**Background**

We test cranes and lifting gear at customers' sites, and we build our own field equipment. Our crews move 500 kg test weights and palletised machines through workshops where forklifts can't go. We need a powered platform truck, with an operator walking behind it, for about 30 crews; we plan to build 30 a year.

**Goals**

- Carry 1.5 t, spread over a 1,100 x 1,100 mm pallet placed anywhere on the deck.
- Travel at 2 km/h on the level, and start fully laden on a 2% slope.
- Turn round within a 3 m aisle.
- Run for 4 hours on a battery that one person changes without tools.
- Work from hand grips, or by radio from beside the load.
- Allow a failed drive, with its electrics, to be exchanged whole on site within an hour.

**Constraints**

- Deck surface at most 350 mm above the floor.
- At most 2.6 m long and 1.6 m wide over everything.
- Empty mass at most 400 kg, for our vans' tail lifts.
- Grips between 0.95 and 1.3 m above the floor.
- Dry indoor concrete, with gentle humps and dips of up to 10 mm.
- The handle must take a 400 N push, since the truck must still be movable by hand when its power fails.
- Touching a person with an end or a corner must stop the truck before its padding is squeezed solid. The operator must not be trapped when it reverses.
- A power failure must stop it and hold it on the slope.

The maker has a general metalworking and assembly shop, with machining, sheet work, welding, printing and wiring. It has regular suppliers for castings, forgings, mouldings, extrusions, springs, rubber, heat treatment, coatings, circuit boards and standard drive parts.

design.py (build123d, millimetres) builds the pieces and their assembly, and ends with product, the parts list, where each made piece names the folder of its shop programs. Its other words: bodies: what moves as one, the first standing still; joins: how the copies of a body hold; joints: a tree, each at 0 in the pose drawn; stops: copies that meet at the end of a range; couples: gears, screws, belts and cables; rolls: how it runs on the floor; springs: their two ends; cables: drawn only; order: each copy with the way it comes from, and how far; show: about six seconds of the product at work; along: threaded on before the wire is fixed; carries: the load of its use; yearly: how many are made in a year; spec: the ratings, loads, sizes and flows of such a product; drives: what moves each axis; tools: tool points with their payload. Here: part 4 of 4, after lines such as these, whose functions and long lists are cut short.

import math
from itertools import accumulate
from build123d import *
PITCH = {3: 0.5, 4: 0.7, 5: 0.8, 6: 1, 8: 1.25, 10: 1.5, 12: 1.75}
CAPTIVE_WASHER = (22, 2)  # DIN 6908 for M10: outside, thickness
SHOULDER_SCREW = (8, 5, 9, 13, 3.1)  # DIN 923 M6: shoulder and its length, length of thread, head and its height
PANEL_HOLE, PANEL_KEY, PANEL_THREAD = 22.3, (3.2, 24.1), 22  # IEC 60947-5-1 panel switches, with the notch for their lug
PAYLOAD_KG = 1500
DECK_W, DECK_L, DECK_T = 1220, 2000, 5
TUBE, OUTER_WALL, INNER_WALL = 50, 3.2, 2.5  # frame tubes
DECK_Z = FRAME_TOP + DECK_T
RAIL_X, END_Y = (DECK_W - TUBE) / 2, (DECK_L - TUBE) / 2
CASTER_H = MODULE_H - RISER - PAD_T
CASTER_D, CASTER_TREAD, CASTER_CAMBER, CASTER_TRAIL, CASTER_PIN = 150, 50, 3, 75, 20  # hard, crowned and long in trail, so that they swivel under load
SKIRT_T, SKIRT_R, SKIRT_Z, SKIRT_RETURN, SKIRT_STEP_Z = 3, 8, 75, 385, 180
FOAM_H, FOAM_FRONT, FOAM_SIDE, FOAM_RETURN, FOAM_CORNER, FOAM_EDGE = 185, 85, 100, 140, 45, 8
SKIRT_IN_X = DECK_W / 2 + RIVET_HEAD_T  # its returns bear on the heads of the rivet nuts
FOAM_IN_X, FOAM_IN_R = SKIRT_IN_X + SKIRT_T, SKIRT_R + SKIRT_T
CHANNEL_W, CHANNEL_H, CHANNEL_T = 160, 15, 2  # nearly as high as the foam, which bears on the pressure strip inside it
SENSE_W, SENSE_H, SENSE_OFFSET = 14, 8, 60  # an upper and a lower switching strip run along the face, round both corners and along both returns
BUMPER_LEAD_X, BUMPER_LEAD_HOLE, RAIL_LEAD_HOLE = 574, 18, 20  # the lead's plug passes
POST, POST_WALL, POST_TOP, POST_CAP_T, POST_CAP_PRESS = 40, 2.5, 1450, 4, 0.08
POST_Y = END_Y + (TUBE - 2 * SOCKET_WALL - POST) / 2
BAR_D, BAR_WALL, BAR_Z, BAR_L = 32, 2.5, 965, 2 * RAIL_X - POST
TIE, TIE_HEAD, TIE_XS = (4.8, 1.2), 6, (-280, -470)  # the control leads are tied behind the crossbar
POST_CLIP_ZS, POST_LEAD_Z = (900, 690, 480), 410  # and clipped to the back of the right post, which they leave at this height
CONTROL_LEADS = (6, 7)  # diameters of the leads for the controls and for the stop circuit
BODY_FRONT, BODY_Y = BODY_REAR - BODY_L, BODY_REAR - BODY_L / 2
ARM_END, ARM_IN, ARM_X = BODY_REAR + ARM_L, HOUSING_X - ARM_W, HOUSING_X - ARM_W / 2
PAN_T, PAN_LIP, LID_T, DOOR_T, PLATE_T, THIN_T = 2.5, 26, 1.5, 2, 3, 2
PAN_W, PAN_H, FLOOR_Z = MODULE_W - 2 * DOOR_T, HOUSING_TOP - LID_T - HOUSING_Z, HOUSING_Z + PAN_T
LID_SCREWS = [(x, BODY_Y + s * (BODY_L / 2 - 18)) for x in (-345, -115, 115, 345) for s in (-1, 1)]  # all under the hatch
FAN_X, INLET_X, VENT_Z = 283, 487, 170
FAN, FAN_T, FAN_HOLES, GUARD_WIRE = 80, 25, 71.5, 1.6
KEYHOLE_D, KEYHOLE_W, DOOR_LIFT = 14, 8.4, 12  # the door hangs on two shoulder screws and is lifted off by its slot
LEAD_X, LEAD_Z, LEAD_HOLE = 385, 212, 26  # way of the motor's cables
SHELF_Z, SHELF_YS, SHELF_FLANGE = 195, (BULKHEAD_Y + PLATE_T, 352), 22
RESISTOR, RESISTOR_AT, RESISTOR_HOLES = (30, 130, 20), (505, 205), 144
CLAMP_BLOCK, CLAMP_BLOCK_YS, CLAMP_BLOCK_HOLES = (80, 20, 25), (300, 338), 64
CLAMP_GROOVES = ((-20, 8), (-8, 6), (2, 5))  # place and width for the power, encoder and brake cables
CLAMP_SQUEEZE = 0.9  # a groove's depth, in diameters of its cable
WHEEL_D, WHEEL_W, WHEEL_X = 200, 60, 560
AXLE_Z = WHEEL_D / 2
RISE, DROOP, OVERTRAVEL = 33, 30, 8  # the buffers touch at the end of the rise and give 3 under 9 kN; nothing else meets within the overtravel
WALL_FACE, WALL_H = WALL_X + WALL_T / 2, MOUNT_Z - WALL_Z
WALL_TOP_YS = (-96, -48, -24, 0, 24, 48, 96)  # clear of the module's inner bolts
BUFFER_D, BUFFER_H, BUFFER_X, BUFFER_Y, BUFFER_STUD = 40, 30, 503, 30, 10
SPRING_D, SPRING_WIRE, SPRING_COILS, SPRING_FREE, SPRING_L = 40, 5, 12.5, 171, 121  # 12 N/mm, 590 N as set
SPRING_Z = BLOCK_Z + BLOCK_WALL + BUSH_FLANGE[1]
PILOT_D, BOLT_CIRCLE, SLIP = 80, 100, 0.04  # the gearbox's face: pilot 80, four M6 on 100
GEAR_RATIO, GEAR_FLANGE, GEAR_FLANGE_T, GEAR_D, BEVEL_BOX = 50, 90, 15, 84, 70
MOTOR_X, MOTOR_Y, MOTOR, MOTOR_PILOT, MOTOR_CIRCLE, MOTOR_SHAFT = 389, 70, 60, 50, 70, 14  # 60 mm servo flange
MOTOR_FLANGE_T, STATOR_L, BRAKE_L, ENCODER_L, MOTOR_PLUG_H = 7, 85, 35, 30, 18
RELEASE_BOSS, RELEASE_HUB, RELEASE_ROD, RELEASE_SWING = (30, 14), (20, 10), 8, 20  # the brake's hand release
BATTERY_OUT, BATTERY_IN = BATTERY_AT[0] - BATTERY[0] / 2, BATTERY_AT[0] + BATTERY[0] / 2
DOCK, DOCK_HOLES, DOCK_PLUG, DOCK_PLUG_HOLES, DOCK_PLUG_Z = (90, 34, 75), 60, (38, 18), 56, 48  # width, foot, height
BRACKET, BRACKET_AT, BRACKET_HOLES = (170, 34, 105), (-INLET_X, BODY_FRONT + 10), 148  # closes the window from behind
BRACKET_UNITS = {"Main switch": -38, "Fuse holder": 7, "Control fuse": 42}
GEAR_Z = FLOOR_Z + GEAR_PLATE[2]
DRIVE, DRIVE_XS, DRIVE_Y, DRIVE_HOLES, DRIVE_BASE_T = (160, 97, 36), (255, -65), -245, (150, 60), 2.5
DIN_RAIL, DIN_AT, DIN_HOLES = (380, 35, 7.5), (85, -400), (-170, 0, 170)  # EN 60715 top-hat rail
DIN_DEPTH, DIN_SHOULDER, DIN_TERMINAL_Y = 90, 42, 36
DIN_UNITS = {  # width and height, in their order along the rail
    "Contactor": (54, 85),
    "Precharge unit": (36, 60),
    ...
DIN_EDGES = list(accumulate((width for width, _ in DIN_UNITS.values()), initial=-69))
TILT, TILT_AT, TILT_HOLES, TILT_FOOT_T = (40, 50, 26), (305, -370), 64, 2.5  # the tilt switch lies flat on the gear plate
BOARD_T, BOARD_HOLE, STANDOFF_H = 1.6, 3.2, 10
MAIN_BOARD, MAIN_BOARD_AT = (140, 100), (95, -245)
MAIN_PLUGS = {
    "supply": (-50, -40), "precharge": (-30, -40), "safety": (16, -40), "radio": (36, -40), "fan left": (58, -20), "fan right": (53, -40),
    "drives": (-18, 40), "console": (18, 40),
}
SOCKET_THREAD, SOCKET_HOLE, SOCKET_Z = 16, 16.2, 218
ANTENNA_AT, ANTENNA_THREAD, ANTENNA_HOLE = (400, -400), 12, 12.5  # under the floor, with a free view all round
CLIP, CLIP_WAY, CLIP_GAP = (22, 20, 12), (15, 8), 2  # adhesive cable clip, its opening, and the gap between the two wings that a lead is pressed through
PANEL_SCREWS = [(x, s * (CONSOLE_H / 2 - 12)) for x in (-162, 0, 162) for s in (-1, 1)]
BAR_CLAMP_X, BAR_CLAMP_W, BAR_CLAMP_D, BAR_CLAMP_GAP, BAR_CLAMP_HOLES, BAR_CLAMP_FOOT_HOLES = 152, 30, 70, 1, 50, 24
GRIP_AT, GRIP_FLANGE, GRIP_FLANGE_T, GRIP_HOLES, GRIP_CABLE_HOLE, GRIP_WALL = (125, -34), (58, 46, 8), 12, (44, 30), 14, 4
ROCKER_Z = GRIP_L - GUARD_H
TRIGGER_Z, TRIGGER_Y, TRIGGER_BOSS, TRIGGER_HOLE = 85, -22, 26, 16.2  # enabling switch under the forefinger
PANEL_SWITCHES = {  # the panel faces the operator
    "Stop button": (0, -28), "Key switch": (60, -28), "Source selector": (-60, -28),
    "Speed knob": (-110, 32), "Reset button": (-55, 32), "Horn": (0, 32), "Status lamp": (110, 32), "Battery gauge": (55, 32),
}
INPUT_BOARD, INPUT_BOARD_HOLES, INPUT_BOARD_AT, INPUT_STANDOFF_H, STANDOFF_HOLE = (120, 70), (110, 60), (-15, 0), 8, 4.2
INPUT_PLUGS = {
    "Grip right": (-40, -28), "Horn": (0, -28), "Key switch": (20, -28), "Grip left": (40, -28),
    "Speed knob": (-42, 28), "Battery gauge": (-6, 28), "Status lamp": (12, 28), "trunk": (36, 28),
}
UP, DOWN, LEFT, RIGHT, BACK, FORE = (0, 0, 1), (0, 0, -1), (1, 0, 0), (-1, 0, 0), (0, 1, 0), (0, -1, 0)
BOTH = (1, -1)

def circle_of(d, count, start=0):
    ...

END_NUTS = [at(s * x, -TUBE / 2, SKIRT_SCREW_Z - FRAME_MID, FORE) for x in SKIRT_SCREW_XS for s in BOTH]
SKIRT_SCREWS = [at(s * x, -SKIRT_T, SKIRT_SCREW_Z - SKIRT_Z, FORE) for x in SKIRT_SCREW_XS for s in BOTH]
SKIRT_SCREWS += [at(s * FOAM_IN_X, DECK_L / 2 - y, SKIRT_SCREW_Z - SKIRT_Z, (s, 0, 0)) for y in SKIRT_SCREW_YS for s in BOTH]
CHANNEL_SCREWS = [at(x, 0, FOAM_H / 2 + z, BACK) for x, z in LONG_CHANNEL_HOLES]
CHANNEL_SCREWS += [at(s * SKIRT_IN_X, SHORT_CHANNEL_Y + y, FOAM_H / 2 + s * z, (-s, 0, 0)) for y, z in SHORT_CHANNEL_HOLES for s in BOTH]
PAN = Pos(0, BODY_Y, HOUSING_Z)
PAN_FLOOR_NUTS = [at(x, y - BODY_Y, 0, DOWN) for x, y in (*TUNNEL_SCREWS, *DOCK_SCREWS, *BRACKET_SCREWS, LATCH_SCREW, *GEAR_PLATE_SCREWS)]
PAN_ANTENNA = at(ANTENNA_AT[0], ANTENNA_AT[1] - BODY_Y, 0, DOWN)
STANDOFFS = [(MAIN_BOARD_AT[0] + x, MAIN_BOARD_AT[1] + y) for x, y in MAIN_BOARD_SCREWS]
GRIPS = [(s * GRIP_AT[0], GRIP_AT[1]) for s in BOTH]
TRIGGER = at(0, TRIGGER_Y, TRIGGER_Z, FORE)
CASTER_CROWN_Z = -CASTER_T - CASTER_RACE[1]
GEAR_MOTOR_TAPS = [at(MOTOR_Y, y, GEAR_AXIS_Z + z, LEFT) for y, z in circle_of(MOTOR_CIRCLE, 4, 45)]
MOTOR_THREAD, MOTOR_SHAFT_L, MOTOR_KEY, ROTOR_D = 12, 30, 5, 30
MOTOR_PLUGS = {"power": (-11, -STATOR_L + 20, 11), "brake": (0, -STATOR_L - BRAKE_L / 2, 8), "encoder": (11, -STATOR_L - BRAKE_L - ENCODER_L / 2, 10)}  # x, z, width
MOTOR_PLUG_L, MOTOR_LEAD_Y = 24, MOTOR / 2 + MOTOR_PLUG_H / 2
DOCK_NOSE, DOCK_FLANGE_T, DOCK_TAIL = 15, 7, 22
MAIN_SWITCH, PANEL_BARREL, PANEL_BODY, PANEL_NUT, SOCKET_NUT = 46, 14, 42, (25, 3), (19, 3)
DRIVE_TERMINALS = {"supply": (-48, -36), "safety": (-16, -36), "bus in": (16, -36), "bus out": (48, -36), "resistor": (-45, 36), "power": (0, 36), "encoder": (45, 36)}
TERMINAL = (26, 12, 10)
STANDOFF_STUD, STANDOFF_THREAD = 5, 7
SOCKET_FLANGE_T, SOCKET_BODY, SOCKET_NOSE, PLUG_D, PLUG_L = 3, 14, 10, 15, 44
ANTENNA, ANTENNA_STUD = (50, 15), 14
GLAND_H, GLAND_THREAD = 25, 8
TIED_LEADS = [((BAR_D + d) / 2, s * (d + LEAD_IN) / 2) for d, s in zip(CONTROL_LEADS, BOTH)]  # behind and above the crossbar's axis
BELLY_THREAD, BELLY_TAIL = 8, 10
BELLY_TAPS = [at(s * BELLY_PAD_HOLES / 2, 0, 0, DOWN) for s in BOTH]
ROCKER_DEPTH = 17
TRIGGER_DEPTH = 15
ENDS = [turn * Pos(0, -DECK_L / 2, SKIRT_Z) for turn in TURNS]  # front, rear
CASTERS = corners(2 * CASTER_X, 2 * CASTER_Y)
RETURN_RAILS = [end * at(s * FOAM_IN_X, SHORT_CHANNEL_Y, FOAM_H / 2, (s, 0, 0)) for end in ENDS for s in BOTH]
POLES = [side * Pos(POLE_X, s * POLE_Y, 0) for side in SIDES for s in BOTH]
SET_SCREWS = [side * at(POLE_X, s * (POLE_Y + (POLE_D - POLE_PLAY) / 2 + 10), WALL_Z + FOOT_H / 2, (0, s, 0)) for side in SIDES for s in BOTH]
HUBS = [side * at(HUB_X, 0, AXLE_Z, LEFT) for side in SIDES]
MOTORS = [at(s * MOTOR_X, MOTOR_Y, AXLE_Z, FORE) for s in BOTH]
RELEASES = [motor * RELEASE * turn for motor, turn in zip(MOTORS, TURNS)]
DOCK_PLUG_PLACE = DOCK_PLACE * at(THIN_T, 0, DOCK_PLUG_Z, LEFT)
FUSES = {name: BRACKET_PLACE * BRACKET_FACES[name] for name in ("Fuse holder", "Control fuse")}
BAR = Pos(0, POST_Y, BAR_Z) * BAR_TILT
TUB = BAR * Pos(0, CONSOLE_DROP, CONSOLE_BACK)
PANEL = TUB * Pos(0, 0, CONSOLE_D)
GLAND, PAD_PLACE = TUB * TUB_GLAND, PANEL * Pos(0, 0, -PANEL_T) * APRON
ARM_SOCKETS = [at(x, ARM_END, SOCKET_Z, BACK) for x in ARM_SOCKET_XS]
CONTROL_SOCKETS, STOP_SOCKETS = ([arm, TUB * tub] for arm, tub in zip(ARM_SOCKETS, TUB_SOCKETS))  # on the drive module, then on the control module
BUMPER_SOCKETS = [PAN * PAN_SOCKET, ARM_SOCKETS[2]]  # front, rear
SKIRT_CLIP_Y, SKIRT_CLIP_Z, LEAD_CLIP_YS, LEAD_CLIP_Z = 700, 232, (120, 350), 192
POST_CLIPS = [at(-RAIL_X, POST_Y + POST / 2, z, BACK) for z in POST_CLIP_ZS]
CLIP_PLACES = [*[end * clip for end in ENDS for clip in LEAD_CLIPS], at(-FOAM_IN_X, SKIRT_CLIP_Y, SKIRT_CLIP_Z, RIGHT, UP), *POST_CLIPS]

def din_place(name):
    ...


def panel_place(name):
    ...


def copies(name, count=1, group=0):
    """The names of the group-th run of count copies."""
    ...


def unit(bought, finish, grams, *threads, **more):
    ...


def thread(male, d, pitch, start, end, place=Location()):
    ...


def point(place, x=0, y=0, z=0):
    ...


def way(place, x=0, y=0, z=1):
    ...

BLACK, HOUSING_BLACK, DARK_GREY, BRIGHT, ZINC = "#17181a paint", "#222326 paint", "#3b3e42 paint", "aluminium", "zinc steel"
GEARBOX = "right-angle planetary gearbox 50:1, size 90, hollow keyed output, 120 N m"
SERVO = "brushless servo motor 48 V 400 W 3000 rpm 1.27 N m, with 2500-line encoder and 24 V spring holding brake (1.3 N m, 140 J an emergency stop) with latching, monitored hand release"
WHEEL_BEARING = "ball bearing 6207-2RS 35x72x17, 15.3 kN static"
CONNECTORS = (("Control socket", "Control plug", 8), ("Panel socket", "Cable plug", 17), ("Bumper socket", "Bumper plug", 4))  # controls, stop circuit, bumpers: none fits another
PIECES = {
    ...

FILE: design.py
    "Gearbox case": unit(GEARBOX, "#9da3aa paint", 3300, *[thread(False, 6, PITCH[6], 0, -GEAR_FLANGE_T, Pos(x, y, 0)) for x, y in circle_of(BOLT_CIRCLE, 4, 45)],
                         *[thread(False, 5, PITCH[5], 0, -MOTOR_THREAD, place) for place in GEAR_MOTOR_TAPS]),
    "Gearbox output": unit(GEARBOX, "steel", 1000),
    "Gearbox input": unit(GEARBOX, "steel", 120),
    "Motor stator": unit(SERVO, "black paint", 1000),
    "Motor rotor": unit(SERVO, "steel", 400),
    "Motor brake": unit(SERVO, "#55585c paint", 450),
    "Brake lever": unit(SERVO, ZINC, 110),
    "Motor encoder": unit(SERVO, "black plastic", 120),
    "Bearing outer ring": unit(WHEEL_BEARING, "steel", 195),
    "Bearing inner ring": unit(WHEEL_BEARING, "steel", 95),
    "Bore circlip": unit("circlip DIN 472 72x2.5", "blackened steel", 17, material="spring steel"),
    "Shaft circlip": unit("circlip DIN 471 35x1.5", "blackened steel", 4, material="spring steel"),
    "Shaft seal": unit("rotary shaft seal DIN 3760 45x62x8", "black rubber", 16, material="rubber NBR"),
    "Key": unit("parallel key DIN 6885 A 6x6x28", "steel", 8),
    "Module bolt": unit("socket cap screw M10x16, 10.9, with captive conical washer DIN 6908", ZINC, 28, thread(True, 10, PITCH[10], 0, CAPTIVE_WASHER[1] - 16)),
    "Door screw": unit("shoulder screw DIN 923 M6x5", ZINC, 7, thread(True, 6, PITCH[6], 0, -SHOULDER_SCREW[2])),
    "Caster washer": unit("wedge-lock washer pair DIN 25201 M12", ZINC, 3),
    "Buffer": unit("polyurethane buffer 40 x 30, 90 Shore A, 1.2 kN/mm, with M8 stud", "black rubber", 60, thread(True, 8, PITCH[8], 0, -BUFFER_STUD), material="TPU"),
    "Pan grommet": unit("rubber grommet for a 26 hole in 2.5 sheet", "black rubber", 2, material="rubber EPDM"),
    "Bulkhead grommet": unit("rubber grommet for a 26 hole in 3 sheet", "black rubber", 2, material="rubber EPDM"),
    **{f"{name} bush": unit(f"split nylon snap-in grommet bush for a {hole} hole", "black plastic", 1, material="PA6")
       for name, hole in (("Skirt", BUMPER_LEAD_HOLE), ("Grip", GRIP_CABLE_HOLE))},
    "Post cap": unit("ribbed tube insert 40 x 40", "black plastic", 10, material="LDPE"),
    "Switching strip": unit("sealed safety switching strip 14 x 8 with two active corners, 2 mm switching travel, four-wire, 24 V", "black rubber", 160, material="rubber EPDM"),
    "Belly pad": unit("foam safety bumper switch 260 x 56 x 100, trips in 5 mm with 60 mm of overtravel, four-wire, 24 V", "black rubber", 480,
                      *[thread(False, 5, PITCH[5], 0, -BELLY_THREAD, place) for place in BELLY_TAPS]),
    "Braking resistor": unit("aluminium-clad braking resistor 10 ohm 100 W", BRIGHT, 170),
    "Battery": unit("lithium-ion battery pack 48 V 24.5 Ah, with BMS protection board, thermistor and charging socket", "#2b3a55 paint", 9000),
    "Battery plug": unit("keyed blind-mate battery connector, two poles, 60 A", "#c8201c plastic", 50,
                         *[thread(False, 4, PITCH[4], 0, DOCK_FLANGE_T, Pos(s * DOCK_PLUG_HOLES / 2, 0, 0)) for s in BOTH]),
    "Thumb screw": unit("knurled thumb screw DIN 464 M5x8", ZINC, 15, thread(True, 5, PITCH[5], 0, -8)),
    "Main switch": unit("battery isolator switch 48 V 100 A, with shrouded terminals", "black plastic", 160, thread(True, PANEL_THREAD, 1, 0, PANEL_BARREL)),
    "Servo drive": unit("servo drive 48 V, 15 A rated, 30 A peak, CAN, with brake chopper, two-channel safe torque off, and quick-stop inputs for each direction and for creep", "#30343a paint", 480),
    "Tilt switch": unit("gyro-compensated safety tilt switch, two channels, trips at 1 and at 1.5 degrees, zeroed in place, 24 V 1 W", "#e0c020 plastic", 140),
    "End stop": unit("DIN-rail end stop", "#8d9094 plastic", 12, material="PA6"),
    "DIN rail": unit("top-hat rail EN 60715 35 x 7.5", ZINC, 130),
    "Board standoff": unit("hexagon standoff M3x10, male-female", "brass", 2,
                           thread(True, 3, PITCH[3], 0, -STANDOFF_STUD), thread(False, 3, PITCH[3], STANDOFF_H, STANDOFF_H - STANDOFF_THREAD)),
    "Fan": unit("fan 80 x 25, 24 V 2 W", "black plastic", 85),
    "Fan guard": unit("wire finger guard 80 x 80", "chrome", 15),
    "Grip switch": unit("snap-in proportional Hall rocker switch 21 x 15, spring centred, two outputs, 5 V 20 mA", "black plastic", 6),
    "Enabling switch": unit("snap-in three-position enabling switch 16 mm, two channels, 24 V 1 A", "black rubber", 9),
    **{socket: unit(f"keyed M12 panel socket, {poles} poles, 30 V 1.5 A", "nickel", 20,
                    thread(True, SOCKET_THREAD, 1.5, 0, -SOCKET_BODY), thread(True, 12, 1, SOCKET_FLANGE_T, SOCKET_FLANGE_T + SOCKET_NOSE)) for socket, _, poles in CONNECTORS},
    **{plug: unit(f"keyed M12 cable plug, {poles} poles, 30 V 1.5 A", "black plastic", 25, thread(False, 12, 1, 0, SOCKET_NOSE)) for _, plug, poles in CONNECTORS},
    "Socket nut": unit("lock nut M16x1.5", "nickel", 3, thread(False, SOCKET_THREAD, 1.5, 0, SOCKET_NUT[1])),
    "Panel nut": unit("panel nut M22x1", "nickel", 4, thread(False, PANEL_THREAD, 1, 0, PANEL_NUT[1])),
    "Cable clip": unit("adhesive cable clip 15 x 8, with two spring wings", "black plastic", 3, material="PA6"),
    "Cable tie": unit("releasable cable tie 200 x 4.8", "black plastic", 1, material="PA6", flexible=True),
    "Antenna": unit("puck antenna 2.4 GHz with M12 stud", "black plastic", 45, thread(True, ANTENNA_THREAD, PITCH[ANTENNA_THREAD], 0, -ANTENNA_STUD)),
    "Timber base": unit("timber load base", "pine", 20000, material="pine", prop=True),
    "Test weight": unit("test weight 500 kg", "#202124 paint", 500000, material="cast iron", prop=True),
}

SIDE_NAMES = ("left", "right")
CASTER_NAMES = ("left rear", "left front", "right rear", "right front")
CARRIER_PIECES = {"Carrier": 1, "Slide block": 1, "Ball carriage": 2, "Carriage screw": 8, "Buffer": 2, "Bush": 2, "Block screw": 6, "Gearbox case": 1, "Gearbox screw": 4,
                  "Motor stator": 1, "Motor brake": 1, "Motor encoder": 1, "Motor screw": 4, "Hub": 1, "Hub screw": 4, "Bearing outer ring": 2, "Outer spacer": 1,
                  "Bore circlip": 1, "Shaft seal": 1}
WHEEL_PIECES = {"Axle": 1, "Key": 1, "Bearing inner ring": 2, "Inner spacer": 1, "Shaft circlip": 1, "Wheel core": 1, "Tyre band": 1, "Tread": 1, "Wheel screw": 6, "Gearbox output": 1}
ROTOR_PIECES = {"Motor rotor": 1, "Gearbox input": 1}
BODIES = {
    "chassis": ["Deck-1"],
    **{f"{side} {body}": [copy for name, count in pieces.items() for copy in copies(name, count, k)]
       for k, side in enumerate(SIDE_NAMES) for body, pieces in (("carrier", CARRIER_PIECES), ("wheel", WHEEL_PIECES), ("rotor", ROTOR_PIECES), ("lever", {"Brake lever": 1}))},
    **{f"{corner} {body}": copies(f"Caster {part}", 1, k) for k, corner in enumerate(CASTER_NAMES) for body, part in (("fork", "fork"), ("caster wheel", "wheel"))},
}

MOTOR_TORQUE, MOTOR_RPM, GEAR_EFFICIENCY, WHEEL_PEAK = 1.27, 3000, 0.9, 110  # the servo drives limit the peak
WHEEL_RATED, WHEEL_SPEED = round(MOTOR_TORQUE * GEAR_RATIO * GEAR_EFFICIENCY), MOTOR_RPM * 6 / GEAR_RATIO  # 57 N m, and 2.3 km/h at most, which the drives cap at 2
# The platform is for level floors and slopes to 2%. Each wheel is sprung onto the floor with 1.36 kN, whatever the load, since both must bear less than the empty weight.
# Together they start the loaded platform at 0.2 m/s2 on that slope, and give 890 N m for a turn on the spot, of which the casters take 470 to swing round.
# The tilt switch keeps it off anything steeper: it slows to CREEP at 1 degree and may only go back at 1.5, where 480 N of gravity meet 820 N of grip at a friction of 0.3.
# So at an 8% ramp it stops with one pair of casters 0.6 m onto it, and both drive wheels still on the level.
# If an obstacle bottoms a wheel under 9 kN, its outer bearing takes 5.5 kN and its two carriages 513 N m. On the tread's edge with a 20% side force
# these are 14.1 kN of 15.3, and 990 N m of 1140.
# The motors make every stop, at 0.8 m/s2. Only a power failure leaves it to the brakes, with 129 J each from 2 km/h.
# Full speed is for forward travel with the operator at the grips, who must keep the 0.21 m of its stop clear. In reverse and by radio the drives are held to CREEP,
# from which the loaded stop is 31 mm, or 42 at a friction of 0.3; and on the spot to 20 degrees a second, from which a corner stops in 43 mm sideways.
# A bumper trips within 6 mm at any height, and gives 52 before its foam is solid, 63 at the side. The belly pad trips in 5 and gives 60 more before the grips are reached.
CREEP = 200  # mm a second

JOINTS, STOPS, COUPLES, SPRINGS, DRIVES = [], [], [], [], []
for k, (side, s) in enumerate(zip(SIDE_NAMES, BOTH)):
    n = k + 1
    JOINTS += [
        {"name": f"{side} suspension", "type": "slide", "on": "chassis", "moves": f"{side} carrier", "at": [s * WALL_FACE, 0, AXLE_Z], "axis": UP, "range": [-DROOP, RISE]},
        {"name": f"{side} wheel", "type": "hinge", "on": f"{side} carrier", "moves": f"{side} wheel", "at": [s * WHEEL_X, 0, AXLE_Z], "axis": LEFT},
        {"name": f"{side} rotor", "type": "hinge", "on": f"{side} carrier", "moves": f"{side} rotor", "at": point(MOTORS[k]), "axis": BACK},
        {"name": f"{side} brake release", "type": "hinge", "on": f"{side} carrier", "moves": f"{side} lever", "at": point(RELEASES[k]), "axis": (0, 0, s),
         "range": [0, RELEASE_SWING], "holds_by": [f"Motor brake-{n}", f"Brake lever-{n}"]},
    ]
    STOPS += [
        {"joint": f"{side} suspension", "at": RISE, "between": [f"Buffer-{2 * n}", f"Mounting plate-{n}"]},
        {"joint": f"{side} suspension", "at": -DROOP, "between": [f"Slide block-{n}", f"Droop washer-{2 * n}"]},
        *[{"joint": f"{side} brake release", "at": end, "between": [f"Brake lever-{n}", f"Motor brake-{n}"]} for end in (0, RELEASE_SWING)],
    ]
    COUPLES.append({"follows": f"{side} rotor", "drive": f"{side} wheel", "ratio": s * GEAR_RATIO, "between": [f"Gearbox input-{n}", f"Gearbox output-{n}"], "unit": True})
    SPRINGS += [{"copy": copy, "from": [f"{side} carrier", point(pole, z=SPRING_Z)], "to": ["chassis", point(pole, z=SPRING_Z + SPRING_L)]}
                for copy, pole in zip(copies("Spring", 2, k), POLES[2 * k:])]
    DRIVES.append({"joint": f"{side} wheel", "by": [f"Motor stator-{n}", f"Motor rotor-{n}"], "rated": WHEEL_RATED, "peak": WHEEL_PEAK, "speed": WHEEL_SPEED, "brake": True})
for corner, (x, y) in zip(CASTER_NAMES, CASTERS):
    JOINTS += [
        {"name": f"{corner} swivel", "type": "hinge", "on": "chassis", "moves": f"{corner} fork", "at": [x, y, CASTER_H + CASTER_CROWN_Z], "axis": UP},
        {"name": f"{corner} caster wheel", "type": "hinge", "on": f"{corner} fork", "moves": f"{corner} caster wheel", "at": [x, y + CASTER_TRAIL, CASTER_D / 2], "axis": LEFT},
    ]


def joined(kind, *pairs):
    return [[a, b, kind] for first, second in pairs for a in first for b in second]


def paired(kind, first, second):
    return [[a, b, kind] for a, b in zip(first, second)]


FLOOR_NUTS, ARM_ENDS = copies("Floor nut", len(PAN_FLOOR_NUTS)), ["Arm end-1", "Socket plate-1"]

# Welds are MIG fillets; the deck and the housing's plates are stitch welded.
# Caster bolts have wedge-lock washers, and module bolts conical ones. Every other screw into solid metal goes in with medium thread locker.
JOINS = [
    *joined("weld", (copies("End member", 2), copies("Stringer", 2)), (copies("Stringer", 2), copies("Cross member", 4)), (["End member-1"], copies("Corner tube", 2)),
            (["End member-2", "Toe rail-1"], copies("Post socket", 2)), (["Hatch-1"], copies("Hatch rib", 2)), (["Crossbar-1"], copies("Post", 2)),
            (["Deck-1"], [*copies("Side rail", 2), *copies("End member", 2), *copies("Stringer", 2), *copies("Cross member", 4), "Toe rail-1"]),
            (["Pan-1"], copies("End frame", 2) + copies("Arm side", 2)), (["Console tub-1"], copies("Console end", 2) + copies("Doubler", 2))),
    *[join for k in (0, 1) for join in joined(
        "weld", (copies("Side rail", 1, k), copies("Corner tube", 1, k) + copies("Post socket", 1, k)),
        (copies("Post socket", 1, k), copies("Socket foot", 1, k)),
        (copies("Side rail", 1, k) + copies("Stringer", 1, k), copies("Bearer", 2, k) + copies("Riser", 4, k)),
        (copies("Arm side", 1, k) + copies("Arm top", 1, k), [ARM_ENDS[k], *copies("Bulkhead", 1, k)]),
        (copies("Arm side", 1, k), copies("Shelf", 1, k) + copies("Arm top", 1, k)), (copies("Bulkhead", 1, k), copies("Shelf", 1, k)))],
    *paired("weld", copies("Cover tab", 4), ["Pan-1", ARM_ENDS[0], "Pan-1", ARM_ENDS[1]]),
    *[join for k in (0, 1) for join in joined("stake", (copies("End nut", len(END_NUTS), k), copies("End member", 1, k)), (copies("Corner nut", 1, k), copies("Corner tube", 1, k)),
                                             (copies("Side nut", 4, k), copies("Side rail", 1, k)), (copies("Hatch nut", 2, k), copies("Stringer", 1, k)),
                                             (copies("Post nut", 2, k), copies("Post", 1, k)))],
    *[join for k in (0, 1) for join in joined("press", (copies("Door nut", 2, k), copies("End frame", 1, k)), (copies("Shelf nut", 6, k), copies("Shelf", 1, k)),
                                             (copies("Rail nut", 6, k), copies("Bumper rail", 1, k)), (copies("Bar dowel", 1, k), copies("Bar clamp", 1, k)))],
    *[join for k in range(4) for join in joined("press", (copies("Return nut", 2, k), copies("Return rail", 1, k)))],
    *joined("press", (FLOOR_NUTS + copies("Lid nut", len(LID_SCREWS)), ["Pan-1"]), (copies("Tub nut", len(PANEL_SCREWS)), ["Console tub-1"])),
    *[join for k in range(4) for join in joined("weld", (copies("Caster pad", 1, k), copies("Riser", 2, k)))],
    *[join for k in (0, 1) for join in joined("glue", (copies("Bumper foam", 1, k), [f"Bumper rail-{k + 1}", *copies("Return rail", 2, k)]),
                                             (copies("Bumper foam", 1, k), [f"Pressure strip-{k + 1}", *copies("Corner presser", 2, k)]),
                                             (copies("Switching strip", 2, k), [f"Bumper rail-{k + 1}", *copies("Return rail", 2, k)]))],
    *paired("glue", copies("Droop washer", 4), copies("Pole foot", 4)),
    *paired("press", copies("Post cap", 2), copies("Post", 2)),
    *paired("snap", copies("Skirt bush", 2) + copies("Grip bush", 2), copies("Skirt", 2) + 2 * ["Console panel-1"]),
    *paired("press", copies("Shaft seal", 2), copies("Hub", 2)),
    *paired("press", copies("Key", 2), copies("Axle", 2)),
    *[join for k in (0, 1) for join in joined("press", (copies("Mounting plate", 1, k), copies("Dowel", 1, k)), (copies("Axle", 1, k), copies("Bearing inner ring", 2, k)),
                                             (copies("Grip", 1, k), copies("Grip insert", 4, k)))],  # the inserts are melted in
    *joined("press", (["Console tub-1"], copies("Clinch standoff", 4))),
    *paired("press", copies("Tyre band", 2), copies("Wheel core", 2)),
    *paired("snap", copies("Bore circlip", 2), copies("Hub", 2)),
    *paired("snap", copies("Shaft circlip", 2), copies("Axle", 2)),
    *paired("snap", copies("Grip switch", 2) + copies("Enabling switch", 2), 2 * copies("Grip", 2)),
    *joined("snap", ([f"{name}-1" for name in DIN_UNITS] + copies("End stop", 2), ["DIN rail-1"])),
    *paired("glue", copies("Cable clip", len(CLIP_PLACES)), 2 * ["Skirt-1"] + 3 * ["Skirt-2"] + len(POST_CLIPS) * ["Post-2"]),
    *joined("tie", (copies("Cable tie", len(TIE_XS)), ["Crossbar-1"])),
    *[join for k in (0, 1) for join in joined("rests", (copies("Door", 1, k), copies("Door screw", 2, k)))],
    *joined("rests", (["Timber base-1"], ["Deck-1"]), (copies("Test weight", 3), ["Timber base-1"])),
]


def put(names, source=None, travel=60):
    return {"put": [names] if isinstance(names, str) else names, **({"from": list(source), "travel": travel} if source else {})}


def by_way(names, *path):
    return {"put": names, "path": list(path)}


def group(name, *steps):
    return {"group": name, "steps": list(steps)}


def wheel_unit_steps(k):
    n, side = k + 1, SIDE_NAMES[k]
    out, inward = (LEFT, RIGHT) if k == 0 else (RIGHT, LEFT)
    near, far = copies("Bearing outer ring", 2, k), copies("Bearing inner ring", 2, k)
    return [
        group(f"{side} hub", put(f"Hub-{n}"), put([near[1], far[1]], inward, 90), put([f"Outer spacer-{n}", f"Inner spacer-{n}"], inward), put([near[0], far[0]], inward),
              put(f"Bore circlip-{n}", inward), put(f"Shaft seal-{n}", out), put(f"Axle-{n}", out, 140), put(f"Shaft circlip-{n}", inward), put(f"Key-{n}", way(HUBS[k], 1, 0, 0), 20)),
        group(f"{side} drive wheel", put(f"Wheel core-{n}"), put([f"Tyre band-{n}", f"Tread-{n}"], out, 80)),
        group(f"{side} gearbox", put(f"Carrier-{n}"), put([f"Gearbox {part}-{n}" for part in ("case", "output", "input")], inward), put(copies("Gearbox screw", 4, k), out)),
        *[group(f"pole {p}", put(f"Guide pole-{p}"), put(f"Spring seat-{p}", UP), put(f"Lock ring-{p}", UP), put(f"Pole head-{p}", UP)) for p in (2 * n - 1, 2 * n)],
        group(f"{side} head", put(f"Mounting plate-{n}"), put(f"Dowel-{n}", UP), *[put(f"@pole {p}", DOWN) for p in (2 * n - 1, 2 * n)], put(copies("Pole screw", 4, k), UP)),
        # The carriages are on their rails before the block is screwed to them, so that they find their own places in its clearance holes.
        group(f"{side} wheel unit", put(f"Guide wall-{n}"), put(copies("Guide rail", 2, k), out), put(copies("Guide screw", 6, k), out),
              put(copies("Ball carriage", 2, k), DOWN, 160), put(f"Slide block-{n}", out), put(copies("Carriage screw", 8, k), out),
              put(copies("Buffer", 2, k), UP), put(copies("Bush", 2, k), UP, 150), put(f"@{side} gearbox", DOWN, 140), put(copies("Block screw", 6, k), out),
              put(f"@{side} hub", out, 80), put(copies("Hub screw", 4, k), out, 90), put(f"@{side} drive wheel", out, 100), put(copies("Wheel screw", 6, k), out),
              put([*[f"Motor {part}-{n}" for part in ("stator", "rotor", "brake", "encoder")], f"Brake lever-{n}"], BACK), put(copies("Motor screw", 4, k), BACK, 170),
              put(copies("Spring", 2, k), UP, 150), put(f"@{side} head", UP, 200), put(copies("Wall screw", len(WALL_TOP_YS), k), UP),
              put(copies("Droop washer", 2, k), DOWN), put(copies("Pole foot", 2, k), DOWN),
              put(copies("Foot screw", 4, k), inward), *screw_steps(copies("Set screw", 2, k), SET_SCREWS[2 * k:2 * n])),
    ]

def bumper_steps(k):
    n, end = k + 1, ENDS[k]
    screws, outside, inside = copies("Bumper screw", len(CHANNEL_SCREWS), k), way(end, 0, -1, 0), way(end, 0, 1, 0)
    return [
        *[group(f"return rail {r + 1}", put(f"Return rail-{r + 1}"), put(copies("Return nut", 2, r), way(RETURN_RAILS[r]))) for r in (2 * k, 2 * k + 1)],
        group(f"bumper rail {n}", put(f"Bumper rail-{n}"), put(copies("Rail nut", 6, k), outside)),
        group(f"bumper {n}", put(f"Bumper foam-{n}"), *[put(f"Corner presser-{r}", way(end, -s, 0, 0)) for r, s in zip((2 * n - 1, 2 * n), BOTH)],
              put(f"Pressure strip-{n}", inside, 200), put(copies("Switching strip", 2, k), inside, 200),
              *[put(f"@return rail {r}", way(end, -s, 0, 0)) for r, s in zip((2 * n - 1, 2 * n), BOTH)], put(f"@bumper rail {n}", inside, 200),
              put(f"Skirt-{n}", inside, 200), put(f"Skirt bush-{n}", inside), *screw_steps(screws, [end * place for place in CHANNEL_SCREWS]),
              put(copies("Cable clip", 2, k), way(end, -1, 0, 0))),
        put(f"@bumper {n}", outside, 420),
        *screw_steps(copies("Skirt screw", len(SKIRT_SCREWS), k), [end * place for place in SKIRT_SCREWS]), put(copies("Corner screw", 2, k), outside),
    ]


def screw_steps(names, places, travel=30):
    """One step for each direction that these fasteners come from."""
    ways = [tuple(way(place)) for place in places]
    return [put([name for name, w in zip(names, ways) if w == source], source, travel) for source in dict.fromkeys(ways)]


TOWARD_OPERATOR, TOWARD_BAR = way(BAR), way(BAR, z=-1)
ORDER = [
    group("frame", put("End member-1"), put(copies("Stringer", 2), UP), put("End member-2", UP), put(copies("Cross member", 4), UP), put(copies("Corner tube", 2), UP),
          put(copies("Post socket", 2), UP, 150), put(copies("Side rail", 2), UP), put(copies("Bearer", 4), UP), put(copies("Socket foot", 2), DOWN),
          put("Deck-1", UP, 120), put("Toe rail-1", UP, 100), put(copies("Riser", 8), DOWN), put(copies("Caster pad", 4), DOWN)),
    put("@frame"),
    put(copies("End nut", len(END_NUTS)) + copies("Corner nut", 2), FORE), put(copies("End nut", len(END_NUTS), 1), BACK),
    put(copies("Side nut", 4), LEFT), put(copies("Side nut", 4, 1), RIGHT),
    put(copies("Hatch nut", 4), UP),
    *[put([f"Caster {part}-{k + 1}" for part in ("plate", "fork", "wheel")], DOWN) for k in range(4)],
    put(copies("Caster washer", 16), DOWN, 200), put(copies("Caster bolt", 16), DOWN, 200),
    *[group(f"end frame {k + 1}", put(f"End frame-{k + 1}"), put(copies("Door nut", 2, k), inward)) for k, inward in enumerate((RIGHT, LEFT))],
    *[group(f"shelf {k + 1}", put(f"Shelf-{k + 1}"), put(copies("Shelf nut", 6, k), DOWN)) for k in (0, 1)],
    group("housing", put("Pan-1"), put(FLOOR_NUTS, DOWN), put(copies("Lid nut", 8), DOWN, 20), put("@end frame 1", LEFT), put("@end frame 2", RIGHT),
          put(copies("Arm side", 2), BACK), put(copies("Bulkhead", 2), UP, 150), put(ARM_ENDS, BACK), put("@shelf 1", UP), put("@shelf 2", UP),
          put(copies("Arm top", 2), UP), put(copies("Cover tab", 2), LEFT), put(copies("Cover tab", 2, 1), RIGHT)),
    *wheel_unit_steps(0), *wheel_unit_steps(1),
    group("gear plate", put("Gear plate-1"), put(copies("Servo drive", 2), UP), put(copies("Drive screw", 8), UP), put("DIN rail-1", UP), put(copies("Rail screw", 3), UP),
          put("Tilt switch-1", UP), put(copies("Tilt screw", 2), UP),
          *[put(f"{name}-1", UP) for name in DIN_UNITS], put(copies("End stop", 2), UP),
          put(copies("Board standoff", len(STANDOFFS)), UP), put("Main board-1", UP), put(copies("Board screw", len(STANDOFFS)), UP)),
    group("dock", put("Battery dock-1"), put("Battery plug-1", LEFT), put(copies("Plug screw", 2), RIGHT)),
    group("isolator", put("Switch bracket-1"), put("Main switch-1", BACK), put("Panel nut-11", FORE),
          put([f"{name}-1" for name in FUSES], FORE), put(["Panel nut-9", "Panel nut-10"], BACK)),
    group("drive module", put("@housing"), put(copies("Pan grommet", 2), FORE, 20), put(copies("Bulkhead grommet", 2), FORE, 20),
          put("@left wheel unit", DOWN, 220), put("@right wheel unit", DOWN, 220), by_way(copies("Pan screw", 6), [0, -40, 0], [0, 0, 200]),
          put(copies("Wall shim", 2), DOWN, 120), put(copies("Bulkhead screw", 6), BACK, 260),
          put(copies("Braking resistor", 2), UP), put(copies("Resistor screw", 4), UP), put(copies("Cable clamp", 4), UP), put(copies("Cable clamp screw", 8), UP),
          put(copies("Fan", 2), BACK, 40), put(copies("Fan screw", 8), FORE), put(copies("Fan guard", 2), BACK, 40), put(copies("Fan nut", 8), BACK, 40),
          put(["Control socket-1", "Panel socket-1", "Bumper socket-2"], BACK), put(copies("Socket nut", 3), FORE, 20),
          put("Bumper socket-1", FORE), put("Socket nut-4", BACK, 30), put("Antenna-1", DOWN), put("Antenna nut-1", UP, 160),
          put("@gear plate", UP, 160), put(copies("Gear plate screw", 6), UP, 160), put("Battery tunnel-1", UP, 160), put("@dock", UP, 160), by_way(["@isolator"], [0, 58, 0], [0, 0, 160]),
          put(copies("Floor screw", 8), UP, 20), put("Lid-1", UP), put(copies("Lid screw", 8), UP)),
    put("@drive module", DOWN, 260), put(copies("Module bolt", 8), UP, 80),
    group("handle", put("Crossbar-1"), put("Post-1", LEFT), put("Post-2", RIGHT), put(copies("Post nut", 4), BACK)),
    put("@handle", UP, 160), put(copies("Post screw", 2), BACK), put(copies("Post cap", 2), UP),
    *bumper_steps(0), *bumper_steps(1),
    group("tub", put("Console tub-1"), put(copies("Tub nut", 6), TOWARD_BAR, 20), put(copies("Clinch standoff", 4), TOWARD_BAR), put("Doubler-1", LEFT), put("Doubler-2", RIGHT),
          put("Console end-1", LEFT), put("Console end-2", RIGHT)),
    *[group(f"bar clamp {n}", put(f"Bar clamp-{n}"), put(f"Bar dowel-{n}", TOWARD_BAR)) for n in (1, 2)],
    *[group(f"grip {k + 1}", put(f"Grip-{k + 1}"), put(copies("Grip insert", 4, k), TOWARD_BAR, 20), put(f"Grip switch-{k + 1}", TOWARD_OPERATOR),
            put(f"Enabling switch-{k + 1}", way(BAR, y=-1, z=0), 30)) for k in (0, 1)],
    group("panel", put("Console panel-1"), put("@grip 1", TOWARD_OPERATOR), put("@grip 2", TOWARD_OPERATOR), put(copies("Grip screw", 8), TOWARD_BAR),
          put(copies("Grip bush", 2), TOWARD_BAR), put("Belly pad-1", BACK), put(copies("Pad screw", 2), FORE, 20),
          put([f"{name}-1" for name in PANEL_SWITCHES], TOWARD_OPERATOR), put(copies("Panel nut", len(PANEL_SWITCHES)), TOWARD_BAR)),
    group("control module", put("@tub"), put("@bar clamp 1", TOWARD_BAR), put("@bar clamp 2", TOWARD_BAR), put(copies("Tub screw", 4), TOWARD_OPERATOR, 30),
          put(["Control socket-2", "Panel socket-2"], TOWARD_BAR), by_way(["Socket nut-5", "Socket nut-6"], way(BAR, z=30), way(BAR, y=-30, z=30), way(BAR, z=90)),
          put("Cable gland-1", way(GLAND)), put("Socket nut-7", way(GLAND, z=-1), 30),
          put("Input board-1", TOWARD_OPERATOR, 130), put(copies("Input board screw", 4), TOWARD_OPERATOR, 30),
          put("@panel", TOWARD_OPERATOR), put(copies("Panel screw", 6), TOWARD_OPERATOR)),
    put("@control module", TOWARD_OPERATOR), put(copies("Bar cap", 2), TOWARD_BAR), put(copies("Bar cap screw", 4), TOWARD_BAR),
    put("Cable clip-5", RIGHT), put(copies("Cable clip", len(CLIP_PLACES))[-len(POST_CLIPS):], BACK),
    put(["Control plug-1", "Cable plug-1", "Bumper plug-2"], BACK), put("Bumper plug-1", FORE, 30), put(["Control plug-2", "Cable plug-2"], TOWARD_BAR),
    {"put": copies("Cable tie", len(TIE_XS)), "in_place": "tied"},
    group("hatch", put("Hatch-1"), put(copies("Hatch rib", 2), DOWN)),
    put("@hatch", UP), put(copies("Hatch screw", 4), UP),
    put("Battery-1", RIGHT, 420), put("Battery latch-1", RIGHT), put("Thumb screw-1", UP, 12),
    put(copies("Door screw", 2, 0), LEFT), put(copies("Door screw", 2, 1), RIGHT), *[by_way([f"Door-{k + 1}"], [0, 0, DOOR_LIFT], [60 * s, 0, 0]) for k, s in enumerate(BOTH)],
    put("Left cover-1", LEFT), put("Right cover-1", RIGHT), put(copies("Cover screw", 4, 0), LEFT), put(copies("Cover screw", 4, 1), RIGHT),
    put("Timber base-1", UP), put(copies("Test weight", 3), UP),
]


BEND = 3.3  # a cable's bend radius, in diameters


def cable(d, finish, *route, hung=()):
    """A cable along straight runs on the chassis, with its corners rounded. From their end it may hang free to places on another body."""
    route = [Vector(p) for p in route]
    runs = [(b - a).normalized() for a, b in zip(route, route[1:])]
    marks = [("chassis", route[0], runs[0])]
    for corner, before, after in zip(route[1:], runs, runs[1:]):
        reach = BEND * d * math.tan(math.radians(before.get_angle(after)) / 2)
        marks += [("chassis", corner - before * reach, before), ("chassis", corner + after * reach, after)]
    marks += [("chassis", route[-1], runs[-1]), *hung]
    return {"d": d, "finish": finish, "through": [[body, [round(v, 2) for v in p], [round(v, 3) for v in run]] for body, p, run in marks]}


def above(p, z):
    return (p[0], p[1], z)


def arch(d, finish, a, b, z, *between):
    """From one upright terminal to another, over the height z."""
    return cable(d, finish, a, above(a, z), *[above(p, z) for p in between], above(b, z), b)


def din_terminal(name, side, x=0):
    return point(din_place(name), x, side * DIN_TERMINAL_Y, DIN_RAIL[2] + DIN_SHOULDER)


def drive_terminal(k, name):
    return point(Pos(DRIVE_XS[k], DRIVE_Y, GEAR_Z), *DRIVE_TERMINALS[name], DRIVE[2] + TERMINAL[2])


def main_plug(name):
    return point(Pos(*MAIN_BOARD_AT, GEAR_Z), *MAIN_PLUGS[name], STANDOFF_H + BOARD_T)


def input_plug(name, z=0):
    return point(TUB * Pos(*INPUT_BOARD_AT, INPUT_STANDOFF_H), *INPUT_PLUGS[name], BOARD_T + z)


RED, BLACK_LEAD, GREY_LEAD, ORANGE, GREEN, YELLOW = "red rubber", "black rubber", "#c4c6c8 rubber", "#e2711d rubber", "#2f8f3a rubber", "#e0c020 rubber"
FRONT, REAR = -1, 1  # the shoulders of a rail-mounted device
LOW, COILS, MIDDLE, HIGH, TOPMOST = 184, 190, 196, 208, 226  # the layers of the wiring in the pan
LANE_Y, REAR_LANE_Y, SWITCH_LANES = -330, -152, (-405, -428, -380)
ARM_LEADS = {"power": (8, ORANGE, -6, -3), "encoder": (6, GREEN, 1.5, -7), "brake": (5, BLACK_LEAD, 7.5, -2.5), "resistor": (4, GREY_LEAD, 1, 1.5)}  # and their places in the grommets
SOCKET_LEADS = ((5, 6), (0, 8), (-5, 6))  # their places in the right arm's grommets
RELAY_TERMINALS = {  # along the safety relay's rear shoulder
    "contactor": -40, "drive right": -30, "brake right": -20, "supply": -10, "rear strip": 0, "console": 10, "brake left": 20, "drive left": 30, "tilt": 40,
}


def relay_terminal(name):
    return din_terminal("Safety relay", REAR, RELAY_TERMINALS[name])


def arm_cables(k):
    s, side, leads = BOTH[k], SIDE_NAMES[k], []
    for (name, (d, finish, dx, dz)), groove in zip(ARM_LEADS.items(), (*CLAMP_GROOVES, None)):
        start = relay_terminal(f"brake {side}") if name == "brake" else drive_terminal(k, name)
        x, z, lane_y, hung = s * (LEAD_X + dx), LEAD_Z + dz, REAR_LANE_Y - 1.5 * dx, []
        lane = [(BATTERY_IN + 30, lane_y, z)] if s < 0 else []
        rise = [above(start, TOPMOST), (start[0], lane_y - 40, TOPMOST)] if name == "brake" else [above(start, z)]
        route = [start, *rise, *lane, (x, lane_y, z)]
        if groove:
            clamp_x, clamp_z, loop_y = s * (ARM_X + groove[0]), SHELF_Z + CLAMP_SQUEEZE * d / 2, SHELF_YS[1] + BEND * d
            plug = point(MOTORS[k], MOTOR_PLUGS[name][0], MOTOR_LEAD_Y, MOTOR_PLUGS[name][1] - MOTOR_PLUG_L / 2)
            route += [(x, SHELF_YS[0] + 20, z), (clamp_x, CLAMP_BLOCK_YS[0] - 25, clamp_z), (clamp_x, loop_y, clamp_z), (clamp_x, loop_y, clamp_z - BEND * d - 1)]
            hung = [(f"{side} carrier", p, FORE) for p in ((plug[0], MOTOR_Y + STATOR_L + BRAKE_L + ENCODER_L + 40, plug[2]), plug)]
        else:
            y = RESISTOR_AT[1] - RESISTOR[1] / 3
            route += [(x, y, z), (s * (RESISTOR_AT[0] - RESISTOR[0] / 2), y, SHELF_Z + RESISTOR[2] * 0.7)]
        leads.append(cable(d, finish, *route, hung=hung))
    return leads


def plug_tail(socket, z=0):
    return point(socket, z=SOCKET_FLANGE_T + PLUG_L + z)


def control_cable(k):
    """A made-up lead that passes no hole: from the control module behind the crossbar, down the back of the right post, and along the skirt to the right arm."""
    (arm, console), s, d, (behind_bar, rise) = (CONTROL_SOCKETS, STOP_SOCKETS)[k], BOTH[k], CONTROL_LEADS[k], TIED_LEADS[k]
    bar_y, post_x, post_y, skirt_x = POST_Y + behind_bar, -RAIL_X - rise, POST_Y + (POST + CLIP[2]) / 2, -FOAM_IN_X - CLIP[2] / 2
    side_z, turn_y, out_x, bend = SKIRT_CLIP_Z + rise, DECK_L / 2 - SKIRT_RETURN - 30, -FOAM_IN_X - 16 - rise, plug_tail(console, 34 - 9 * k)
    return cable(d, GREY_LEAD, plug_tail(console), bend, (-BAR_CLAMP_X - 10, *bend[1:]), (TIE_XS[0] + 30, bar_y, BAR_Z + rise), (TIE_XS[1] - 20, bar_y, BAR_Z + rise),
                 (post_x + 50, post_y, BAR_Z + rise), (post_x, post_y, BAR_Z + rise), (post_x, post_y, POST_LEAD_Z + 30), (out_x, post_y + 4, POST_LEAD_Z - 30),
                 (out_x, END_Y - 25, DECK_Z + 15 + rise), (skirt_x - 6, DECK_L / 2 - FOAM_RETURN + 30, SKIRT_Z + FOAM_H + 12 + rise),
                 (skirt_x, DECK_L / 2 - FOAM_RETURN - 30, SKIRT_Z + FOAM_H + rise), (skirt_x, SKIRT_CLIP_Y + 30, side_z), (skirt_x, turn_y, side_z),
                 plug_tail(arm, 70 - 20 * k), plug_tail(arm))


def bumper_cables(k):
    """From the lower switching strip through the skirt, and along the inside of its return to its plug. A short lead puts the upper strip in series."""
    end, socket, x, z = ENDS[k], BUMPER_SOCKETS[k], SKIRT_IN_X - CLIP[2] / 2, LEAD_CLIP_Z - SKIRT_Z
    y, middle, reach = -SKIRT_T - CHANNEL_T - SENSE_H / 2, FOAM_H / 2, SENSE_OFFSET - SENSE_W / 2
    return [cable(3.5, YELLOW, point(end, BUMPER_LEAD_X, y, middle - reach), point(end, BUMPER_LEAD_X, y, middle), point(end, BUMPER_LEAD_X, TUBE / 2, middle),
                  point(end, x, LEAD_CLIP_YS[0] - 25, z), point(end, x, SKIRT_RETURN, z), plug_tail(socket, 20), plug_tail(socket)),
            cable(3.5, YELLOW, *[point(end, BUMPER_LEAD_X + RAIL_LEAD_HOLE, y, middle + s * reach) for s in BOTH])]


def socket_lead(k, finish, terminal):
    """From a socket on the right arm over the shelf, through both grommets and along the pan's rear wall."""
    (dx, dz), socket, lane = SOCKET_LEADS[k], ARM_SOCKETS[k], REAR_LANE_Y + 18 - 5 * k
    x, z = dx - LEAD_X, LEAD_Z + dz
    return cable(4, finish, point(socket, z=-SOCKET_BODY), point(socket, z=-SOCKET_BODY - 14), (x, CLAMP_BLOCK_YS[1], z), (x, lane, z),
                 (terminal[0], lane, z), above(terminal, z), terminal)


def console_lead(place, start, end, above_end):
    return cable(3, BLACK_LEAD, point(place, z=start), point(place, z=-PANEL_BODY - 16), above_end, end)


def board_lead(name, place, start):
    return console_lead(place, start, input_plug(name), input_plug(name, 22))


STOP_PINS = {"Stop button": (0, 5), "Source selector": (-4, -1), "Reset button": (4, -1)}  # their places on the back of the stop circuit's socket


def stop_pin(x, y, z=0):
    return point(STOP_SOCKETS[1], x, y, -SOCKET_BODY - z)


def trigger_lead(s):
    grip = PANEL * Pos(s * GRIP_AT[0], GRIP_AT[1], 0)
    return cable(3, YELLOW, point(grip * TRIGGER, z=-TRIGGER_DEPTH), point(grip, 5, 4, TRIGGER_Z), point(grip, 0, 2.5, -PANEL_BODY - 8),
                 stop_pin(4 * s, 3, 32), stop_pin(4 * s, 3))


def bracket_terminal(name, x, z):
    depth = MAIN_SWITCH + THIN_T if name == "Main switch" else PANEL_BODY
    return (BRACKET_AT[0] - BRACKET_UNITS[name] + x, BRACKET_AT[1] + depth, VENT_Z + z)


def bracket_lead(d, start, lane, first, *onward):
    """Back from a terminal behind the switch bracket, and along a lane to the place of its first point."""
    return cable(d, RED, start, (start[0], lane, start[2]), (first[0], lane, first[2]), *(onward or [first]))


FUSE_IN = bracket_terminal("Fuse holder", 0, -5)


def to_rail(terminal, z):
    return above(terminal, z), terminal


def battery_lead(y, finish, *onward):
    tail = point(DOCK_PLUG_PLACE, y, 0, DOCK_TAIL)
    return cable(6, finish, tail, (tail[0] + 35 + y, tail[1], tail[2]), *onward)


def fan_lead(s, side):
    plug, entry = main_plug(f"fan {side}"), (s * (FAN_X - FAN / 2), BODY_FRONT + FAN_T - 5, VENT_Z + FAN / 3)
    return cable(3, BLACK_LEAD, plug, above(plug, TOPMOST), (plug[0], BODY_FRONT + 45, TOPMOST), (entry[0] - s * 18, entry[1], entry[2]), entry)


# Supply rails
#   48 V, 40 A fuse: battery, blind-mate plug, fuse, main switch, contactor, distribution block, servo drives; 6 mm2.
#   48 V, 4 A fuse: from behind the main switch to the precharge unit, which bridges the contactor, and on to the converter.
#   24 V, 2.5 A: converter to the main board, which passes it to safety relay, radio, fans, the drives' logic and the control module.
#     The key switch is wired through both boards to the converter's remote input: with the key off, nothing draws current.
#   5 V, 0.5 A and 3.3 V: regulators on each board.
# Loads and inputs
#   Motors, 11 A rated and 22 A peak: their servo drive, orange cable of 2.5 mm2. Encoders: the same drive, green cable. Braking resistors: the same drive, grey cable.
#   Fans, 0.1 A each, and the precharge relay: main board.
#   Drives, safety relay and input board: CAN from the main board. Radio commands: serial input of the main board.
#   Grip rockers, speed knob, lamp, horn and gauge: input board. Each rocker sets the speed of its wheel in proportion, and the knob only the top speed.
#     The gauge shows the drives' bus voltage, and the horn sounds before a move by radio.
# Safety relay: no input or output passes either board, and each carries its own test pulse, so that a short or a cross fault drops all outputs.
#   Inputs, on two channels: stop button 4 poles, enabling switches 4, belly pad 4, selector 3 and reset button 2, in the 17-pole lead; both bumpers; the radio's stop contacts;
#     both steps of the tilt switch. On one channel: the contactor's mirror contact and each brake's release lever, which must be home before it starts.
#   Outputs: torque-off A and B, forward, reverse and full speed, in a yellow cable to each drive; the contactor's coil, 0.17 A; each brake, 0.3 A, black cable.
#     The main board asks for contactor and brakes on CAN, once the bus is charged; it can withhold them, never force them.
#   Selector at the grips: it moves only while an enabling switch is held half way, and the radio is ignored. At radio: only while the radio's stop contacts are closed,
#     and at creep. With both or neither of the selector's contacts closed it stands.
#   Every stop first takes away forward and reverse, and the drives brake into their resistors. Both torque-off channels and both brakes follow 0.8 s later, at rest.
#     The stop buttons also open the contactor then, until the reset button is pressed.
#   A pressed bumper or a tripped tilt switch bars only the way that led there: the rockers, once centred, creep back from it with both hands on the grips.
#   The belly pad bars reverse, and the platform at once creeps 150 forward, off the operator, before it stops.
CABLES = [
    battery_lead(-9, RED, (BATTERY_IN + 60, SWITCH_LANES[0], FLOOR_Z + DOCK_PLUG_Z), (FUSE_IN[0], SWITCH_LANES[0], FUSE_IN[2]), FUSE_IN),
    battery_lead(9, BLACK_LEAD, (BATTERY_IN + 93, LANE_Y - 10, HIGH), (-20, LANE_Y - 10, HIGH), *to_rail(din_terminal("Distribution block", REAR, 6), HIGH)),
    bracket_lead(6, bracket_terminal("Fuse holder", 0, 5), SWITCH_LANES[1], bracket_terminal("Main switch", 0, 5)),
    bracket_lead(6, bracket_terminal("Main switch", 15, 15), SWITCH_LANES[1], (-FAN_X, SWITCH_LANES[1], MIDDLE), *to_rail(din_terminal("Contactor", FRONT, -18), MIDDLE)),
    bracket_lead(3, bracket_terminal("Main switch", 0, -17), SWITCH_LANES[1], bracket_terminal("Control fuse", 0, -5)),
    bracket_lead(3, bracket_terminal("Control fuse", 0, 5), SWITCH_LANES[2], (-FAN_X, SWITCH_LANES[2], HIGH), *to_rail(din_terminal("Precharge unit", REAR, -12), HIGH)),
    arch(6, RED, din_terminal("Contactor", REAR, -18), din_terminal("Distribution block", REAR, -18), MIDDLE),
    arch(3, RED, din_terminal("Precharge unit", FRONT), din_terminal("Distribution block", FRONT, -15), LOW),
    arch(3, RED, din_terminal("Precharge unit", REAR, -4), din_terminal("Converter", FRONT, 12), COILS, (DIN_EDGES[3], DIN_AT[1])),
    arch(3, BLACK_LEAD, din_terminal("Distribution block", FRONT, 15), din_terminal("Converter", FRONT, -12), LOW),
    arch(8, BLACK_LEAD, din_terminal("Distribution block", REAR, 18), drive_terminal(0, "supply"), HIGH),
    arch(8, BLACK_LEAD, din_terminal("Distribution block", REAR, -7), drive_terminal(1, "supply"), TOPMOST),
    arch(4, RED, din_terminal("Converter", REAR), main_plug("supply"), LOW),
    arch(4, GREY_LEAD, relay_terminal("supply"), main_plug("safety"), LOW),
    arch(4, YELLOW, din_terminal("Contactor", REAR, 18), relay_terminal("contactor"), COILS, (DIN_EDGES[2], LANE_Y)),
    *[arch(5, YELLOW, relay_terminal(f"drive {side}"), drive_terminal(k, "safety"), COILS) for k, side in enumerate(SIDE_NAMES)],
    arch(4, YELLOW, (*TILT_AT, GEAR_Z + TILT[2]), relay_terminal("tilt"), HIGH),
    arch(3, GREY_LEAD, din_terminal("Precharge unit", REAR, 8), main_plug("precharge"), LOW),
    arch(4, GREY_LEAD, din_terminal("Radio receiver", REAR, -8), main_plug("radio"), LOW),
    arch(4, GREEN, main_plug("drives"), drive_terminal(1, "bus in"), LOW),
    arch(4, GREEN, drive_terminal(1, "bus out"), drive_terminal(0, "bus in"), MIDDLE, (MAIN_BOARD_AT[0], LANE_Y + 20)),
    arch(4, YELLOW, din_terminal("Radio receiver", FRONT), din_terminal("Safety relay", FRONT, 30), LOW),
    arch(3, BLACK_LEAD, point(PAN * PAN_ANTENNA, z=-ANTENNA_STUD), din_terminal("Radio receiver", REAR, 10), LOW),
    socket_lead(0, GREY_LEAD, main_plug("console")),
    socket_lead(1, YELLOW, relay_terminal("console")),
    socket_lead(2, YELLOW, relay_terminal("rear strip")),
    cable(4, YELLOW, point(BUMPER_SOCKETS[0], z=-SOCKET_BODY), point(BUMPER_SOCKETS[0], z=-70), (FAN_X, BODY_FRONT + 70, MIDDLE),
          *to_rail(din_terminal("Safety relay", FRONT, -8), MIDDLE)),
    *[fan_lead(s, side) for s, side in zip(BOTH, SIDE_NAMES)],
    *arm_cables(0), *arm_cables(1),
    *bumper_cables(0), *bumper_cables(1),
    control_cable(0), control_cable(1),
    cable(4, GREY_LEAD, point(CONTROL_SOCKETS[1], z=-SOCKET_BODY), point(CONTROL_SOCKETS[1], z=-SOCKET_BODY - 30), input_plug("trunk", 36), input_plug("trunk")),
    *[console_lead(panel_place(name), -PANEL_BODY, stop_pin(*pin), stop_pin(*pin, 24)) for name, pin in STOP_PINS.items()],
    *[trigger_lead(s) for s in BOTH],
    cable(4, YELLOW, point(PAD_PLACE, z=-BELLY_TAIL), point(PAD_PLACE, z=-BELLY_TAIL - 15), point(GLAND, z=GLAND_H + 15), point(GLAND, z=-GLAND_THREAD - 16),
          stop_pin(0, -4, 30), stop_pin(0, -4)),
    *[board_lead(name, panel_place(name), -PANEL_BODY) for name in PANEL_SWITCHES if name in INPUT_PLUGS],
    *[board_lead(f"Grip {side}", PANEL * Pos(x, y - 2, 0), ROCKER_Z - ROCKER_DEPTH) for side, (x, y) in zip(SIDE_NAMES, GRIPS)],
]

SHOW = [
    {"move": {"roll": 900}, "seconds": 1.7},
    {"move": {"roll": 1080, "left suspension": RISE}, "seconds": 0.4, "steady": True},
    {"move": {"roll": 1260, "left suspension": 0, "right suspension": RISE}, "seconds": 0.4, "steady": True},
    {"move": {"roll": 1400, "right suspension": 0}, "seconds": 0.5},
    {"move": {"roll": 1400 - CREEP, **{f"{corner} swivel": 180 for corner in CASTER_NAMES}}, "seconds": 1},
    {"move": {"roll": 1400 - 4 * CREEP}, "seconds": 3, "steady": True},
]

product = {
    "name": "Heavy-load transport platform, 1.5 t",
    "yearly": 30,
    "pieces": PIECES,
    "bodies": BODIES,
    "joins": JOINS,
    "joints": JOINTS,
    "stops": STOPS,
    "couples": COUPLES,
    "springs": SPRINGS,
    "drives": DRIVES,
    "tools": [{"on": "Deck-1", "at": [0, 0, DECK_Z], "payload_kg": PAYLOAD_KG}],
    "rolls": {"along": FORE, "wheels": [*[[f"{side} wheel", f"Tread-{k + 1}"] for k, side in enumerate(SIDE_NAMES)],
                                         *[[f"{corner} caster wheel", f"Caster wheel-{k + 1}"] for k, corner in enumerate(CASTER_NAMES)]]},
    "cables": CABLES,
    "order": ORDER,
    "carries": [{"on": ["Deck-1"], "newtons": round(PAYLOAD_KG * 9.81)}],
    "show": SHOW,
    # The watts are the mean draw over the four hours; both motors at their rating take 1,000
    "spec": {"grams": 360000, "volts": 48, "watts": 294, "run_hours": 4,
             "loads": [{"on": "Crossbar-1", "newtons": 400, "way": FORE}, {"joint": "left wheel", "newton_metres": WHEEL_PEAK}]},
}
